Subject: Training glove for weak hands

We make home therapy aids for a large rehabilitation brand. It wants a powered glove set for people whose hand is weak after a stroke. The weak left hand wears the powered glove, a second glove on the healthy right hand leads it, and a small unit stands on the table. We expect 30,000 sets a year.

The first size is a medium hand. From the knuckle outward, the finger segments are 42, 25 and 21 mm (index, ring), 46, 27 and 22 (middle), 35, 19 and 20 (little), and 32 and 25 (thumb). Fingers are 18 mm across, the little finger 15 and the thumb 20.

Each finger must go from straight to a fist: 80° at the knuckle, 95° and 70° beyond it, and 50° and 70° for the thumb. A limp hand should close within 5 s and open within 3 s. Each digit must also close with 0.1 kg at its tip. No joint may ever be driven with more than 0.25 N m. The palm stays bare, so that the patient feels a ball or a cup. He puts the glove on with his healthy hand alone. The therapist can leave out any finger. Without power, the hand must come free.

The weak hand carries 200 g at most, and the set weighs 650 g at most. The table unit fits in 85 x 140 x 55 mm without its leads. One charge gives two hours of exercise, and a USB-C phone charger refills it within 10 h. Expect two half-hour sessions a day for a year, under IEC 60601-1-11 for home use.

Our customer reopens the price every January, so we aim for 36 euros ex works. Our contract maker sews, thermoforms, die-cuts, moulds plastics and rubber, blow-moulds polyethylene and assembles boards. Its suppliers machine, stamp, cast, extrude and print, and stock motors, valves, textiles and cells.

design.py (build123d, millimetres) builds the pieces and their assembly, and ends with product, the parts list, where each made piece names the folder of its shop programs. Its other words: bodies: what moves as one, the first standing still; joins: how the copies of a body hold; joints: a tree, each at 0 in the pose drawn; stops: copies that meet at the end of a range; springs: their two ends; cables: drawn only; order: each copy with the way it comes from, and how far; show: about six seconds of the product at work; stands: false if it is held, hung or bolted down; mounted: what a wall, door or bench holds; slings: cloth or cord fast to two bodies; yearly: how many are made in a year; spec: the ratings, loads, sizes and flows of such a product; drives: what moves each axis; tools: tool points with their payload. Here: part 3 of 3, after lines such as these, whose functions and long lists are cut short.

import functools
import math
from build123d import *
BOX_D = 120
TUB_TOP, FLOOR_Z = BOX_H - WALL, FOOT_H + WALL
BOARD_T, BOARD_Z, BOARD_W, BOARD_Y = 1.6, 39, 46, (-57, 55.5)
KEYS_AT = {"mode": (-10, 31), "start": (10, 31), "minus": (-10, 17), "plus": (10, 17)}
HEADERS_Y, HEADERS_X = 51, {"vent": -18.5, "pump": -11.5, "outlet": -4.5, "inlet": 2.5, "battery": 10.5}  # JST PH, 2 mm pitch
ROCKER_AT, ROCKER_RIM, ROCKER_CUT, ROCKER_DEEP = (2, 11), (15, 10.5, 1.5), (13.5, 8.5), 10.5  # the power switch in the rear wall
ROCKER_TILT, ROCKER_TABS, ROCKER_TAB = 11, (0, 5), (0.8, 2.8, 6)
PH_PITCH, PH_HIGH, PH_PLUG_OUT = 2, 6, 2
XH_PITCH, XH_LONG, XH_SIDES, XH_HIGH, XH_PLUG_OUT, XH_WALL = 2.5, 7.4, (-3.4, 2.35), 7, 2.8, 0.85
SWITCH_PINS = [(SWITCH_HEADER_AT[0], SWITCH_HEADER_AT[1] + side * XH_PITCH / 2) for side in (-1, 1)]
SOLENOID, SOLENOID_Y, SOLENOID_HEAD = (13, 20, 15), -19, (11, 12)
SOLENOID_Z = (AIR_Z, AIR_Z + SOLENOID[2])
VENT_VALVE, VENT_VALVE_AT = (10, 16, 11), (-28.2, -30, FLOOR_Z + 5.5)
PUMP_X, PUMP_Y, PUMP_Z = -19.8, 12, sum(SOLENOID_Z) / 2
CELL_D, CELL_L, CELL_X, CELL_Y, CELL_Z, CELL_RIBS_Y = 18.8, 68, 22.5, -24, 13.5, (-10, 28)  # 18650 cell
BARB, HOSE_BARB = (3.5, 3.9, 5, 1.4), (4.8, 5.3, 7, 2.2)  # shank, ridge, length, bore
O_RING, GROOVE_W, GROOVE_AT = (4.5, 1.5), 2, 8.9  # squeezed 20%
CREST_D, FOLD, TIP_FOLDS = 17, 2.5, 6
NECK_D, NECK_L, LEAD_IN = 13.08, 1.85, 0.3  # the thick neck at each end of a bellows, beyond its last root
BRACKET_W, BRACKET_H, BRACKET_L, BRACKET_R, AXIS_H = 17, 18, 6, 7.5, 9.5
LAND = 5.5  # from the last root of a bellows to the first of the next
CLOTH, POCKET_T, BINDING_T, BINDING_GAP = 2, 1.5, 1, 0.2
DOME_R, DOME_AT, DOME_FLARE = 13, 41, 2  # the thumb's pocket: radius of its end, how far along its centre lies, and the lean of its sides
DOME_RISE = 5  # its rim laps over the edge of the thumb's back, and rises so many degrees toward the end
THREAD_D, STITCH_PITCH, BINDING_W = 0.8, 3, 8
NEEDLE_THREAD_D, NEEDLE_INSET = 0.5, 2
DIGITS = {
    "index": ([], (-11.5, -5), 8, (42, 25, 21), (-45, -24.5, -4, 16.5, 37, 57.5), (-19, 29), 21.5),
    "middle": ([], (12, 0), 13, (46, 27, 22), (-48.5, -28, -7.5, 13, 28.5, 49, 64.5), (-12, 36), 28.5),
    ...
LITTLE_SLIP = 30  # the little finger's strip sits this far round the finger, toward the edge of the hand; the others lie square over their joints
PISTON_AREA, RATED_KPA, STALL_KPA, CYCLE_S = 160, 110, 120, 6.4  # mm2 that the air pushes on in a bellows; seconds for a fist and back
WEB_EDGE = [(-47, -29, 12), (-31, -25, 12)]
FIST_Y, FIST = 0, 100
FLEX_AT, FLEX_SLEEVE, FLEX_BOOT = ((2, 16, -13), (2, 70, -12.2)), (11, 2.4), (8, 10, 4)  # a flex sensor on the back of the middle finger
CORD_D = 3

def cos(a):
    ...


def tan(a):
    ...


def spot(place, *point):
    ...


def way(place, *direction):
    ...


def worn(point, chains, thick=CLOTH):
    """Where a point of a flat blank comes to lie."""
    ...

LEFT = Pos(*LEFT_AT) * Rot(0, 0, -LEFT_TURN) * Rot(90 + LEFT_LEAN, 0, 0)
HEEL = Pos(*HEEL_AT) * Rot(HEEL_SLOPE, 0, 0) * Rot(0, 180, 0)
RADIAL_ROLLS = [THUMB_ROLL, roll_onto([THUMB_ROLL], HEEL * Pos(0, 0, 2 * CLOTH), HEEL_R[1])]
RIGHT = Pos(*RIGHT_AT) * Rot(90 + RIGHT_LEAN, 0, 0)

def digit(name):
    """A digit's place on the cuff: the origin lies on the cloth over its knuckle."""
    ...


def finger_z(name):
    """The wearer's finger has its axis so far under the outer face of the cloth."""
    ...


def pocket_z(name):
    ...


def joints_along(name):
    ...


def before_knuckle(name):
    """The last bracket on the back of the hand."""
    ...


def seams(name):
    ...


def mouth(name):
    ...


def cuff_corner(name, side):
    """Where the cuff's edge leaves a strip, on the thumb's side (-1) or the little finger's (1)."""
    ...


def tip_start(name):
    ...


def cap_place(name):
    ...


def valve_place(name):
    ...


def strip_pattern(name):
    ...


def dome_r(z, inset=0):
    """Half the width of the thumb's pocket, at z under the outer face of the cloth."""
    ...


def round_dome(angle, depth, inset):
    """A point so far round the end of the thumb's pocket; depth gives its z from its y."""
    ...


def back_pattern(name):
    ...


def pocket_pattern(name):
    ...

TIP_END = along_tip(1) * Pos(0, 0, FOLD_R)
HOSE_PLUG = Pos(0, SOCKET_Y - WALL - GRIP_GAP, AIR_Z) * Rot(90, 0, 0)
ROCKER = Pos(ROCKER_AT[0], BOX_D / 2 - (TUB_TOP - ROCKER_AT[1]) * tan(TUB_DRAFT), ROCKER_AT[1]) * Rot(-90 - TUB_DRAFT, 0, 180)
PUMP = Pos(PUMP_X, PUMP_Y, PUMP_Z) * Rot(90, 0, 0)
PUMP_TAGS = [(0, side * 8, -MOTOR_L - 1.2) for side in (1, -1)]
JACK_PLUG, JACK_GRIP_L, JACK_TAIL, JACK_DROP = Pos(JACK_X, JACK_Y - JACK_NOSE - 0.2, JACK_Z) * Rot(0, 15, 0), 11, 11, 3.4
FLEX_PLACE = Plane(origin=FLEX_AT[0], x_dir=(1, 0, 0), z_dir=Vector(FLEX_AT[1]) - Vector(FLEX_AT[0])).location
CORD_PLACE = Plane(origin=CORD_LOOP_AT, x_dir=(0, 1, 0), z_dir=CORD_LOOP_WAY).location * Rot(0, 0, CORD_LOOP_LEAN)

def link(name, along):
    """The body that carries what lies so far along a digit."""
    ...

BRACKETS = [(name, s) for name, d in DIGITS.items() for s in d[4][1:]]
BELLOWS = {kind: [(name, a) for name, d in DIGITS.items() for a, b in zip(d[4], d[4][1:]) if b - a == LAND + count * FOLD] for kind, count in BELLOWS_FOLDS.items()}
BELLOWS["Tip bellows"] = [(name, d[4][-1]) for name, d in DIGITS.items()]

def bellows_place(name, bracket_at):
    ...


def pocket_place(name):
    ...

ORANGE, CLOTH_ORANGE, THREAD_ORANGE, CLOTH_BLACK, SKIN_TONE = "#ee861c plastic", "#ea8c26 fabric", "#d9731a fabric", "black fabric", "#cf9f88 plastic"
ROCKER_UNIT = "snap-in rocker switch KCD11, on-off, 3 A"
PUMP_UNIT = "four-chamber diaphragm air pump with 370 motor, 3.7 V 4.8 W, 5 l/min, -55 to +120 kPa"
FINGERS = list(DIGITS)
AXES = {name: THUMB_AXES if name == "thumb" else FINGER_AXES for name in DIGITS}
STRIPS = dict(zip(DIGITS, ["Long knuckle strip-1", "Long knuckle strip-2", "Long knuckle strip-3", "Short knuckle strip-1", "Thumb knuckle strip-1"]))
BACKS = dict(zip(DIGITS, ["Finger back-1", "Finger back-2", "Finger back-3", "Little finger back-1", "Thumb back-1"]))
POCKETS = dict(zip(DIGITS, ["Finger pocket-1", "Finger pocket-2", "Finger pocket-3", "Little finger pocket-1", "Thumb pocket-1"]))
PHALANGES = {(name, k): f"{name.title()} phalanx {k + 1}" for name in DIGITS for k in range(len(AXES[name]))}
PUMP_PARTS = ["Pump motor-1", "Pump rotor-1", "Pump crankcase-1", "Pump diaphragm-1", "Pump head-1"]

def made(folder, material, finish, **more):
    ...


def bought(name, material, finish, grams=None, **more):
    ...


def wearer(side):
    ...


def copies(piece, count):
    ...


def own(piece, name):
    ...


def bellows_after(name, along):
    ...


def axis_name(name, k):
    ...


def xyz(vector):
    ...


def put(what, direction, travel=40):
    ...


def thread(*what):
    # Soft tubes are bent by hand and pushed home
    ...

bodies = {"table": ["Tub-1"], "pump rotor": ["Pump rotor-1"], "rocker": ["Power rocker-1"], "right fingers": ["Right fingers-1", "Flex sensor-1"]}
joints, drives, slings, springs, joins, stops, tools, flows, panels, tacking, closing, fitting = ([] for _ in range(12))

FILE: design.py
for name in DIGITS:
    place, count, stations = LEFT * digit(name), len(AXES[name]), DIGITS[name][4]
    last, inlet, end_cap, tube = f"{name} {count}", own("Inlet bracket", name), own("Tip cap", name), f"{name.title()} tube-1"
    body, plug, seal = (own(f"Valve {piece}", name) for piece in ("body", "plug", "seal"))
    chain, stub = [bellows_after(name, s) for s in stations], own("Link tube", name)
    holders = [inlet, *[f"Bracket-{BRACKETS.index((name, s)) + 1}" for s in stations[1:]], end_cap]
    starts = [spot(bellows_place(name, s), 0, 0, -NECK_L) for s in stations]
    ends = [*[spot(bellows_place(name, s), 0, 0, NECK_L - LAND) for s in stations[1:]], spot(bellows_place(name, stations[-1]) * TIP_END, 0, 0, NECK_L)]
    for k in range(count):
        bodies[f"{name} {k + 1}"] = [PHALANGES[name, k] + "-1"]
    carriers = [*[link(name, max(s, 1) if s > seams(name)[0] else s) for s in stations], last]  # the strip slides over the knuckle, and takes its brackets along
    for copy, holder, carrier in zip(chain, holders[1:], carriers[1:]):
        bodies[carrier] += [copy, holder]
    bodies[f"{name} 1"].append(STRIPS[name])
    bodies[f"{name} {count - 1}"] += [BACKS[name], POCKETS[name]]
    slings += [[STRIPS[name], "table", f"{name} 1"], [BACKS[name], f"{name} 1", last], [POCKETS[name], f"{name} 1", last]]
    joins += [[STRIPS[name], "Cuff-1", "sew"]] + [[piece, BACKS[name], "sew"] for piece in (STRIPS[name], POCKETS[name], end_cap)]
    joins += [[holder, ["Cuff-1", STRIPS[name], BACKS[name]][sum(s > seam for seam in seams(name))], "sew"] for s, holder in zip(stations, holders)]
    for k, copy in enumerate(chain):
        joins.append([copy, holders[k + 1], "press"])
        if carriers[k] == carriers[k + 1]:
            joins.append([copy, holders[k], "press"])
        else:
            springs.append({"copy": copy, "from": [carriers[k], xyz(starts[k])], "to": [carriers[k + 1], xyz(ends[k])]})
    joins += [[stub, inlet, "press"], [stub, body, "press"]]
    slip = LITTLE_SLIP if name == "little" else 0
    for k, along in enumerate(joints_along(name)):
        on, moves, reach = f"{name} {k}" if k else "table", f"{name} {k + 1}", AXES[name][k][1]
        joints.append({"name": axis_name(name, k), "type": "hinge", "on": on, "moves": moves, "range": [0, reach],
                       "at": xyz(spot(place, 0, along, finger_z(name))), "axis": xyz(way(place * Rot(0, slip, 0), 1, 0, 0))})
        if k == 0:
            joints[-1]["flexes"] = bellows_after(name, before_knuckle(name))
            torque = PISTON_AREA * (AXIS_H + CLOTH / 2) * cos(slip) / 1e6  # N m for each kPa, between bellows and cloth on the straight finger; it falls as the folds open
            drives.append({"joint": axis_name(name, k), "by": [inlet, joints[-1]["flexes"]], "rated": round(torque * RATED_KPA, 2),
                           "peak": round(torque * STALL_KPA, 2), "speed": round(2 * reach / CYCLE_S)})
        else:  # the same chain drives the outer joints with the same torque, and the finger's stiffness shares out the angles
            joints[-1]["holds_by"] = "load"
    valve = LEFT * valve_place(name)
    bodies[f"{name} valve plug"] = [plug]
    joints.append({"name": f"{name} valve", "type": "hinge", "on": "table", "moves": f"{name} valve plug", "at": xyz(valve.position),
                   "axis": xyz(way(valve, 0, 0, 1)), "range": [0, 90], "holds_by": [seal, plug]})
    stops += [{"joint": f"{name} valve", "at": at, "between": [plug, body]} for at in (0, 90)]
    joins += [[seal, body, "press"], [plug, body, "snap"], [tube, body, "press"], [tube, "Manifold-1", "press"]]  # the tube is stretched over barbs
    tools.append({"on": end_cap, "at": xyz(spot(place, 0, tip_start(name) + 20, pocket_z(name))), "payload_kg": 0.1})
    flows.append({"of": "air", "bar": STALL_KPA / 100, "in": xyz(spot(HOSE_PLUG, 0, 0, -GROOVE_AT)), "bore": BARB[3],
                  "out": xyz(spot(bellows_place(name, stations[-1]), 0, 0, 3 * FOLD / 2)), "open": {f"{name} valve": 0}, "shut": {f"{name} valve": 90}})
    tipward, dorsal = way(place, 0, 1, 0), way(place, 0, 0, -1)
    panels += [put(STRIPS[name], dorsal), put(BACKS[name], dorsal)]
    # A chain is pushed together in a channel jig, its necks wetted with alcohol, and leak-tested. It is then tacked to the open cloth, the folds bent aside for the needle.
    links = [copy for pair in zip(holders, chain) for copy in pair]
    tacking += [{"group": f"{name} chain", "steps": [{"put": links[:1]}, *[put(copy, tipward, 12) for copy in links[1:]],
                                                     put(end_cap, way(LEFT * cap_place(name), 0, 0, 1), 12)]},
                put(f"@{name} chain", dorsal, 25)]
    closing.append(put(POCKETS[name], -dorsal, 30))
    fitting += [{"group": f"{name} valve", "steps": [{"put": [body]}, put(seal, way(valve, 0, 0, 1), 12), put(plug, way(valve, 0, 0, 1), 16), put(stub, tipward, 7)]},
                put(f"@{name} valve", -tipward, 7)]

joints += [{"name": "pump shaft", "type": "hinge", "on": "table", "moves": "pump rotor", "at": xyz(PUMP.position), "axis": [0, -1, 0]},
           {"name": "power", "type": "hinge", "on": "table", "moves": "rocker", "at": xyz(spot(ROCKER, 0, 0, ROCKER_RIM[2] / 2)), "axis": xyz(way(ROCKER, 0, -1, 0)),
            "range": [0, 2 * ROCKER_TILT], "holds_by": ["Power rocker-1", "Power switch-1"]},
           {"name": "healthy fist", "type": "hinge", "on": "table", "moves": "right fingers", "at": xyz(spot(RIGHT, 0, FIST_Y, 0)),
            "axis": [1, 0, 0], "range": [0, FIST], "holds_by": "load"}]
drives.append({"joint": "pump shaft", "by": ["Pump motor-1", "Pump rotor-1"], "rated": 0.005, "peak": 0.007, "speed": 36000})  # at 1.3 and 1.8 A
slings.append(["Mirror glove-1", "table", "right fingers"])
LEADS, KEYS = len(HEADERS_X) - 1, copies("Touch spring", len(KEYS_AT))
BOARD_PARTS = ["USB socket-1", "Jack socket-1", "Pressure sensor-1", *copies("Header", LEADS), "Battery header-1", "Switch header-1"]
joins += [[part, "Main board-1", "solder"] for part in [*BOARD_PARTS, "Display-1", *KEYS]]
# Plugs are held by their contact springs, and pull out by hand
joins += [[*pair, "press"] for pair in zip(copies("Lead plug", LEADS), copies("Header", LEADS))]
joins += [["Battery plug-1", "Battery header-1", "press"], ["Switch plug-1", "Switch header-1", "press"], ["Jack plug-1", "Jack socket-1", "press"]]
# These are self-adhesive or taped, and peel off
joins += [[piece, on, "glue"] for piece, on in (("Panel-1", "Lid-1"), ("Cell pad-1", "Battery-1"), ("Solenoid valve-1", "Tub-1"),
                                                ("Solenoid valve-2", "Solenoid valve-1"), ("Vent valve-1", "Tub-1"), *[(foot_copy, "Tub-1") for foot_copy in copies("Foot", 4)])]
joins += [["Air socket-1", "Tub-1", "glue"], ["Power switch-1", "Tub-1", "snap"], ["Manifold-1", "Manifold base-1", "glue"], ["Vacuum valve-1", "Manifold-1", "glue"], ["Manifold base-1", "Wrist band-1", "sew"]]
joins += [[piece, "Cuff-1", "sew"] for piece in ("Wrist band-1", "Hook patch-1", "Ulnar binding-1", "Radial binding-1")]
joins += [["Strap tab-1", "Wrist band-1", "sew"], ["Strap hook-1", "Strap tab-1", "sew"]]
joins += [[piece, "Mirror glove-1", "sew"] for piece in ("Flex sensor-1", "Cord loop-1")]
# The sleeve is stretched over the motor, and hose and tubes over their barbs
joins.append(["Pump sleeve-1", "Pump motor-1", "press"])
joins += [[tube, end, "press"] for tube, *ends in (("Pump tube-1", "Pump head-1", "Solenoid valve-1"), ("Pump tube-2", "Pump head-1", "Solenoid valve-2"),
                                                   ("Pressure tube-1", "Solenoid valve-1", "Air socket-1"), ("Suction tube-1", "Solenoid valve-2", "Air socket-1"),
                                                   ("Sensor tube-1", "Air socket-1", "Pressure sensor-1"), ("Vent tube-1", "Air socket-1", "Vent valve-1"),
                                                   ("Hose-1", "Hose plug-1", "Manifold-1")) for end in ends]
UP, DOWN, FRONT = (0, 0, 1), (0, 0, -1), (0, -1, 0)
PALMWARD, BACKWARD = way(LEFT * HEEL, 0, 0, -1), way(LEFT, 0, 0, -1)
order = [
    {"put": ["Tub-1"]}, put(["Power switch-1", "Power rocker-1"], (0, 1, 0), 20), put("Battery-1", UP, 50), put("Cell pad-1", UP),
    {"group": "air line", "steps": [
        {"put": ["Solenoid valve-1"]}, put("Solenoid valve-2", UP), put("Pressure tube-1", FRONT, 8), put("Air socket-1", FRONT, 8),
        thread(*copies("Pump tube", 2), "Suction tube-1", "Sensor tube-1", "Vent tube-1"), put("Vent valve-1", (0, 1, 0), 8),
        {"group": "pump", "steps": [{"put": PUMP_PARTS}, put("Pump sleeve-1", (0, 1, 0))]}, put("@pump", (0, 1, 0), 8)]},
    put("@air line", UP, 50), put("Clamp-1", UP), put(copies("Clamp screw", 2), UP),
    {"group": "lid", "steps": [{"put": ["Lid-1"]},
                               {"group": "board", "steps": [{"put": ["Main board-1"]}, put(["Display-1", *KEYS], UP), put(BOARD_PARTS, DOWN)]},
                               put("@board", DOWN), put(copies("Board screw", 4), DOWN), put([*copies("Lead plug", LEADS), "Battery plug-1", "Switch plug-1"], DOWN)]},
    # The lid stands open on the tub's rear rim, where the plugs and the sensor tube go on in plain view; it is then laid down, hooked in at the ports and shut
    {**put("@lid", (0, 0.3, 1), 50), "turn": {"at": [0, -BOX_D / 2, TUB_TOP], "axis": [1, 0, 0], "angle": 20}},
    put(copies("Case screw", 4), DOWN, 45), put("Panel-1", UP), put(copies("Foot", 4), DOWN),
    # The cloth is sewn flat, and chains and manifold are tacked on before the pockets close it; the wearer wraps flaps and strap round the hand last
    {"group": "glove", "steps": [
        {"put": ["Cuff-1"]}, *panels, {"put": ["Ulnar binding-1", "Radial binding-1", "Hook patch-1"], "in_place": "wound"},
        put("Strap hook-1", PALMWARD), put("Strap tab-1", PALMWARD), {"put": ["Wrist band-1"], "in_place": "wound"}, *tacking,
        {"group": "manifold", "steps": [{"put": ["Manifold base-1"]}, put("Manifold-1", BACKWARD), put("Vacuum valve-1", BACKWARD)]}, put("@manifold", BACKWARD),
        *closing, *fitting, thread(*[f"{name.title()} tube-1" for name in DIGITS])]},
    {"group": "mirror glove", "steps": [{"put": ["Mirror glove-1"]}, put(["Flex sensor-1", "Cord loop-1"], way(RIGHT, 0, 0, -1))]},
    put("@glove", -BACKWARD, 200), put("@mirror glove", way(RIGHT, 0, 1, 0), 200),
    put(["Left hand-1", *[p + "-1" for p in PHALANGES.values()]], way(LEFT, 0.28, -1, 0.85).normalized(), 200), put(["Right hand-1", "Right fingers-1"], way(RIGHT, 0, -1, -0.5).normalized(), 200),
    {"group": "hose plug", "steps": [{"put": ["Hose plug-1"]}, put(["Spring ring-1", "O-ring-1"], (0, 1, 0))]},
    {**put("@hose plug", FRONT), "turn": {"at": xyz(HOSE_PLUG.position), "axis": FRONT, "angle": 90}}, thread("Hose-1"), put("Jack plug-1", FRONT),
]


def grip(names, share):
    angles = {"middle": (48, 54, 30), "ring": (38, 46, 28), "little": (54, 60, 34), "thumb": (26, 36)}
    return {axis_name(name, k): round(share * angle) for name in names for k, angle in enumerate(angles.get(name, (44, 52, 30)))}


def lead(colour, *points, d=1, on=()):
    """A wire through its points, the first of them on the bodies named and the rest on the standing one; it passes each in the direction from the one before to the one after."""
    points = [Vector(p) for p in points]
    ways = [(b - a).normalized() for a, b in zip([points[0], *points], [*points[1:], points[-1]])]
    return {"d": d, "finish": colour, "through": [[body, xyz(p), xyz(w)] for body, p, w in zip([*on, *["table"] * len(points)], points, ways)]}


def edge_line(edge):
    with BuildLine() as run:
        FilletPolyline(*[p[:2] for p in edge], radius=[p[2] for p in edge[1:-1]]) if len(edge) > 2 else Line(*edge)
    return run.wire()


def stitches(edge, *chains):
    rim = edge_line(edge)
    count = 2 * round(rim.length / STITCH_PITCH)
    return [worn(tuple(rim @ (k / count) + (rim % (k / count)).cross(Vector(0, 0, THREAD_D / 2)) + (0, 0, CLOTH * (k % 2))), chains) for k in range(count)]


def needle_line(name):
    """The row of stitches on a pocket's face, just inside its overlocked edge."""
    outline, thick, *chains = pocket_pattern(name)
    rim = edge_line(outline)
    count = round(rim.length / STITCH_PITCH)
    points = [rim @ (k / count) - (rim % (k / count)).cross(Vector(0, 0, NEEDLE_INSET)) - (0, 0, NEEDLE_THREAD_D / 2) for k in range(count + 1)]
    return lead(THREAD_ORANGE, *[spot(pocket_place(name), *worn(tuple(p), chains, thick)) for p in points], d=NEEDLE_THREAD_D, on=[link(name, mouth(name) + p.Y) for p in points])


def thumb_rim(thread_d, *heights):
    """A thread round the rim of the thumb's pocket, which takes these heights over it in turn."""
    start, count = mouth("thumb"), len(heights)
    depth = lambda k: lambda y: (y - start) * tan(DOME_RISE) + heights[k % count]
    straight, around = (count * round(length / STITCH_PITCH) for length in (DOME_AT - start, math.pi * DOME_R))
    along = [start + k * (DOME_AT - start) / straight for k in range(straight)]
    side = [(dome_r(depth(k)(y), -thread_d / 2), y, depth(k)(y)) for k, y in enumerate(along)]
    end = [round_dome(180 * k / around, depth(k), -thread_d / 2) for k in range(around + 1)]
    return [Vector(p) for p in (*side, *end, *[(-x, y, z) for x, y, z in side[::-1]])]


def sewn(name, points, d):
    return lead(THREAD_ORANGE, *[spot(LEFT * digit(name), *p) for p in points], d=d, on=[link(name, p.Y) for p in points])


def digit_seam(name):
    """Up one edge of a digit's strip and back, round its pocket, and down the other."""
    strip, (outline, _, rolls) = strip_pattern(name)[0], back_pattern(name)
    up, down = ([p + (0, seams(name)[0], 0) for p in stitches(edge)] for edge in (strip[:len(strip) // 2], strip[len(strip) // 2:]))
    if name == "thumb":
        up, down = ([p for p in run if p.Y < mouth(name) - THREAD_D] for run in (up, down))
        return sewn(name, [*up, *thumb_rim(THREAD_D, 0, POCKET_T), *down], THREAD_D)
    return sewn(name, [*up, *[p + (0, seams(name)[1], 0) for p in stitches(outline, rolls)], *down], THREAD_D)


MIRROR_CORD = [*[spot(RIGHT * FLEX_PLACE, 0, (FLEX_BOOT[2] - FLEX_SLEEVE[1]) / 2, -FLEX_BOOT[1] - out) for out in (0, 3)],
               *[spot(RIGHT, *at) for at in ((8, -24, -23), (8, -44, -22), (-4, -55, -21), (-16, -51, -20.2), (-24, -40, -18.6))],
               *[spot(RIGHT * CORD_PLACE, 0, 0, along) for along in (-7, 0, 7)],
               (-169, 68, 178), (-159, 52, 146), (-149, 48, 114), (-160, 55, 73), (-149, 60, 57), (-111, 70, 65), (-79, 75, 69), (-61, 75, 52), (-57, 76, 20), (-54, 76, 3),
               (-99, 61, 2), (-140, 72, 9), (-156, 62, 19), (-135, 38, 23), (-85, -10, 15), (-48, -36, 3), (-52, -58, 12), (-72, -80, 32), (-82, -95, 52), (-57, -90, 48),
               *[spot(JACK_PLUG, -JACK_TAIL - out, -JACK_GRIP_L, -JACK_DROP) for out in (10, 0)]]


def pole(header, k, poles=2):
    """The last run of a wire, up into its pole of a plug."""
    x, z = HEADERS_X[header] + PH_PITCH * (k - (poles - 1) / 2), BOARD_Z - PH_HIGH - PH_PLUG_OUT
    return (x, HEADERS_Y, z - 2), (x, HEADERS_Y, z)


def switch_pole(k):
    return [(*SWITCH_PINS[k], BOARD_Z - XH_HIGH - XH_PLUG_OUT - below) for below in (2, 0)]


# Rails: VBUS 5 V, 0.5 A from the USB-C socket feeds the charger; VBAT 3.7 V, 1.5 A (2 A at most) comes from the protected cell, whose third wire
# is its thermistor, through a resettable 2 A fuse and the power switch; +3V3, 60 mA from a regulator on VBAT feeds controller, display, lamps and sensors.
# Pump motor, 1.3 A: MOSFET Q1, two wires to the pump header; its pulse width is ramped up once the valves have switched, so that it starts on 1.8 A.
# Outlet, inlet and vent valve: Q2 to Q4, two wires each; together they pull in with 0.6 A, and are then held at half pulse width with 0.15 A.
# Pressure sensor: on the board, I2C, by its tube to the air socket. Flex sensor: by the thin cord and the jack to an analog input, with 47k as its divider.
# Stop: the power switch, two wires to its header, breaks VBAT whatever the controller does; the start key pauses by taking the gates low.
# Either way the vent valve falls open, and frees the hand. There are no brakes or encoders.
# Each wire has a loop to spare at the back, so that the lid stands open on the tub's rear rim.
WIRES, LANE = ["red plastic", "black plastic", "white plastic"], -3.2
cables = [lead("black rubber", *MIRROR_CORD, d=CORD_D, on=["right fingers"] * 2)]

for k, up in enumerate((1, -1)):
    coil, y = Vector(VENT_VALVE_AT) + (VENT_VALVE[0] / 2 - 0.6, VENT_VALVE[1] - 6 + up, 0), HEADERS_Y + 4.4 - 1.2 * k
    cables.append(lead(WIRES[k], coil, coil + (1, 0, 0.5), coil + (0.8, 0, 6), (-30, coil.Y + 2, 21 - up), (-33.5, -13, 29.5 - up), (-33.5, -8, 30 - up), (-33.5, 16, 30 - up), (-32.5, 38, 29 - up),
                       (-27, 43.6, 31 - up), (-21, 46, 29 - up), (-19.5, y - 2, 22), (-15, y, 15), (-11, y, 19), (-14, y - 1, 24), *pole("vent", k)))
    tag, y = spot(PUMP, *PUMP_TAGS[k]) + (0, 1.2, 0), HEADERS_Y + 2 - 1.2 * k
    cables.append(lead(WIRES[k], tag, tag + (0, 1.5, 0), (PUMP_X, y - 1, (20, 8)[k]), (-17, y, 6), (-10, y, 6), (-8, y, 11), (-15, y, 15), (-16, y, 21), *pole("pump", k)))
    tab, y = spot(ROCKER, ROCKER_TABS[k], ROCKER_TAB[1] / 2, 2 - ROCKER_DEEP - ROCKER_TAB[2]), HEADERS_Y + 2 + 1.2 * k
    cables.append(lead(WIRES[0], tab, tab + (0, 0, 2), (tab.X + 1, 47.5, 16.6), (6, y, 16.8), (11, y, 15), (13, y, 7), (18, y, 6), (20.5, y, 12), (19, y - 1, 22), *switch_pole(k)))
for header, z, run, y in zip(("outlet", "inlet"), SOLENOID_Z, (18.4, 21.2), (HEADERS_Y - 4.2, HEADERS_Y - 1.8)):
    for k, up in enumerate((-0.7, 0.7)):
        coil = Vector(2 - SOLENOID[0] / 2, SOLENOID_Y + SOLENOID[1], z + up)
        cables.append(lead(WIRES[k], coil, coil + (0, 2, 0), coil + (0, 8, 0), (LANE, 20, (z + 2 * run) / 3 + up), (LANE, 38, run + up),
                           (0, y + 1.2 * k - 1, run + up), (8, y + 1.2 * k + 1, 18.5 + up), (13, y + 1.2 * k + 1, 22), (8, y + 1.2 * k + 1, 25.5), *pole(header, k)))
for k in range(3):
    end, y = Vector(CELL_X - 7 + 1.5 * k, CELL_Y + CELL_L, CELL_Z + 2), HEADERS_Y - 2.4 + 1.2 * k
    cables.append(lead(WIRES[k], end, end + (0, 1.5, 0), (13, y, 12), (12, y, 6), (18, y, 5), (20.5, y, 11), (19.5, y, 20), (14, y, 25), *pole("battery", k, 3)))
WEB_SEAM = stitches([cuff_corner("index", -1), *WEB_EDGE[::-1], cuff_corner("thumb", 1)], RADIAL_ROLLS)
cables += [*map(digit_seam, DIGITS), *map(needle_line, FINGERS[:-1]), sewn("thumb", thumb_rim(NEEDLE_THREAD_D, POCKET_T + NEEDLE_INSET), NEEDLE_THREAD_D),
           lead(THREAD_ORANGE, *[spot(LEFT, *p) for p in WEB_SEAM], d=THREAD_D)]

product = {
    "name": "Pneumatic hand rehabilitation glove with mirror glove and pump box",
    "yearly": 30000,
    "pieces": {
        "Tub": made("tub", "ABS", ORANGE), "Lid": made("lid", "ABS", ORANGE),
        "Panel": made("panel", "PC", "smoked #2b2b2d plastic"),  # display and lamps shine through it, and the keys sense through it
        "Clamp": made("clamp", "ABS", "black plastic"), "Cell pad": made("cell_pad", "foam", "black rubber"), "Air socket": made("air_socket", "ABS", "black plastic"),
        "Pump motor": bought(PUMP_UNIT, "steel", "zinc steel", 32), "Pump rotor": bought(PUMP_UNIT, "steel", "copper", 18),
        "Pump crankcase": bought(PUMP_UNIT, "ABS", "white plastic", 4), "Pump diaphragm": bought(PUMP_UNIT, "rubber EPDM", "black rubber", 3),
        "Pump head": bought(PUMP_UNIT, "ABS", "white plastic", 7), "Pump sleeve": made("pump_sleeve", "rubber EPDM", "black rubber"),
        "Solenoid valve": bought("miniature solenoid air valve 3/2, 3.7 V 0.8 W, -60 to +150 kPa", "steel", "zinc steel", 16),
        "Vent valve": bought("miniature solenoid air valve 2/2, normally open, 3.7 V 0.6 W, -60 to +150 kPa", "steel", "zinc steel", 8),
        "Power switch": bought(ROCKER_UNIT, "PA6", "black plastic", 1.4), "Power rocker": bought(ROCKER_UNIT, "PA6", "black plastic", 0.5),
        "Battery": bought("lithium-ion battery 18650, 3.7 V 3500 mAh, with protection and thermistor", "steel", "blue plastic", 49),
        **{name: bought("silicone tube 2.5 x 5", "silicone", "white rubber") for name in ("Pump tube", "Pressure tube", "Suction tube", "Vent tube", "Sensor tube")},
        "Main board": made("main_board", "FR4", "green plastic"),
        "USB socket": bought("USB Type-C receptacle, 16 pins, through-hole, 3 A", "stainless steel 304", "blackened steel", 0.8),
        "Jack socket": bought("jack socket 3.5 mm for boards, CUI SJ1-3533NG", "PA6", "black plastic", 1.5),
        "Pressure sensor": bought("pressure sensor XGZP6859D, -100 to +300 kPa", "PA6", "black plastic", 0.5),
        "Display": bought("LED display module, 4 digits, I2C, 3.3 V 30 mA", "PC", "white plastic", 3),
        "Touch spring": bought("touch key spring 8 x 5 free, wire 0.4", "stainless steel 304", "stainless steel", 0.2),
        "Header": bought("JST PH header, 2 poles, 2 A", "PA6", "white plastic"), "Lead plug": bought("JST PH plug, 2 poles, 2 A", "PA6", "white plastic"),
        "Battery header": bought("JST PH header, 3 poles, 2 A", "PA6", "white plastic"), "Battery plug": bought("JST PH plug, 3 poles, 2 A", "PA6", "white plastic"),
        "Switch header": bought("JST XH header, 2 poles, 3 A", "PA6", "white plastic"), "Switch plug": bought("JST XH plug, 2 poles, 3 A", "PA6", "white plastic"),
        "Case screw": {"bought": "TAPPING 2.9x9.5"}, "Clamp screw": {"bought": "TAPPING 2.9x9.5"}, "Board screw": {"bought": "TAPPING 2.2x6.5"},
        "Foot": {"bought": "FOOT 10x1.5", "finish": "black rubber"},
        "Hose plug": made("hose_plug", "acetal (POM)", "#2a2a2c plastic"), "O-ring": {"bought": "ORING 4.5x1.5", "material": "rubber NBR"},
        "Spring ring": {"bought": "ORING 6.5x2", "material": "silicone", "finish": "black rubber"},
        "Hose": bought("polyurethane hose 4 x 7.5", "TPU", "#2a2a2c rubber"),
        "Jack plug": bought("angled jack plug 3.5 mm, moulded on 0.8 m of 3 mm two-core cable", "PVC", "#2a2a2c plastic", 4),
        # The cloth is neoprene faced with stretch loop knit, the hooks are hook tape, and the bindings elastic tape
        **{name: made(name.lower().replace(" ", "_"), "fabric", CLOTH_BLACK)
           for name in ("Cuff", "Wrist band", "Strap tab", "Strap hook", "Hook patch", "Ulnar binding", "Radial binding", "Long knuckle strip", "Thumb knuckle strip")},
        "Short knuckle strip": made("short_knuckle_strip", "fabric", CLOTH_ORANGE),
        **{name: made(name.lower().replace(" ", "_"), "fabric", CLOTH_ORANGE)
           for name in ("Finger back", "Little finger back", "Thumb back", "Finger pocket", "Little finger pocket", "Thumb pocket")},
        "Bracket": made("bracket", "PA6", "#232325 plastic"), "Inlet bracket": made("inlet_bracket", "PA6", "#232325 plastic"),
        "Tip cap": made("tip_cap", "PA6", "#4a4b4e plastic"),
        **{name: made(name.lower().replace(" ", "_"), "TPE", "black rubber") for name in BELLOWS},
        "Valve body": made("valve_body", "PC", "white plastic"), "Valve plug": made("valve_plug", "acetal (POM)", "white plastic"),
        "Valve seal": made("valve_seal", "rubber NBR", "black rubber"),
        "Manifold": made("manifold", "PC", "black plastic"), "Manifold base": made("manifold_base", "PC", "black plastic"),
        "Vacuum valve": bought("vacuum relief valve, 6 mm cartridge, opens at 10 kPa, 5 l/min at 15 kPa", "PA6", "black plastic", 0.4),
        **{f"{name.title()} tube": bought("polyurethane tube 3 x 5", "TPU", "black rubber") for name in (*DIGITS, "link")},
        "Mirror glove": bought("stretch-knit glove, right, size M", "fabric", CLOTH_BLACK, 24),
        "Flex sensor": bought("flex sensor 54 long, 25 to 100 kOhm, in a knit sleeve, with a moulded boot", "fabric", CLOTH_BLACK, 2),
        "Cord loop": bought("woven tape 8 wide", "fabric", CLOTH_BLACK),
        **{name: wearer("left") for name in ("Left hand", *PHALANGES.values())}, "Right hand": wearer("right"), "Right fingers": wearer("right"),
    },
    "bodies": bodies, "joins": joins, "joints": joints, "stops": stops, "slings": slings, "springs": springs, "drives": drives, "tools": tools,
    "cables": cables,
    "order": order,
    "show": [{"move": {"healthy fist": 30}, "seconds": 0.3},
             {"move": {"healthy fist": 85, **grip(DIGITS, 1), "pump shaft": 1440}, "seconds": 2},
             {"move": {"healthy fist": 0, **grip(DIGITS, 0), "pump shaft": 2880}, "seconds": 2},
             {"move": {f"{name} valve": 90 for name in ("middle", "ring", "little")}, "seconds": 0.4},
             {"move": {**grip(("thumb", "index"), 1), "pump shaft": 4320}, "seconds": 2}],
    "stands": False, "mounted": ["Left hand-1", "Right hand-1"],
    "spec": {"grams": 550, "volts": 3.7, "watts": 5.6, "run_hours": 2, "flows": flows,
             "loads": [{"in": copy, "bar": STALL_KPA / 100} for copy in ("Manifold-1", "Long bellows-1", "Short bellows-1")]},
}
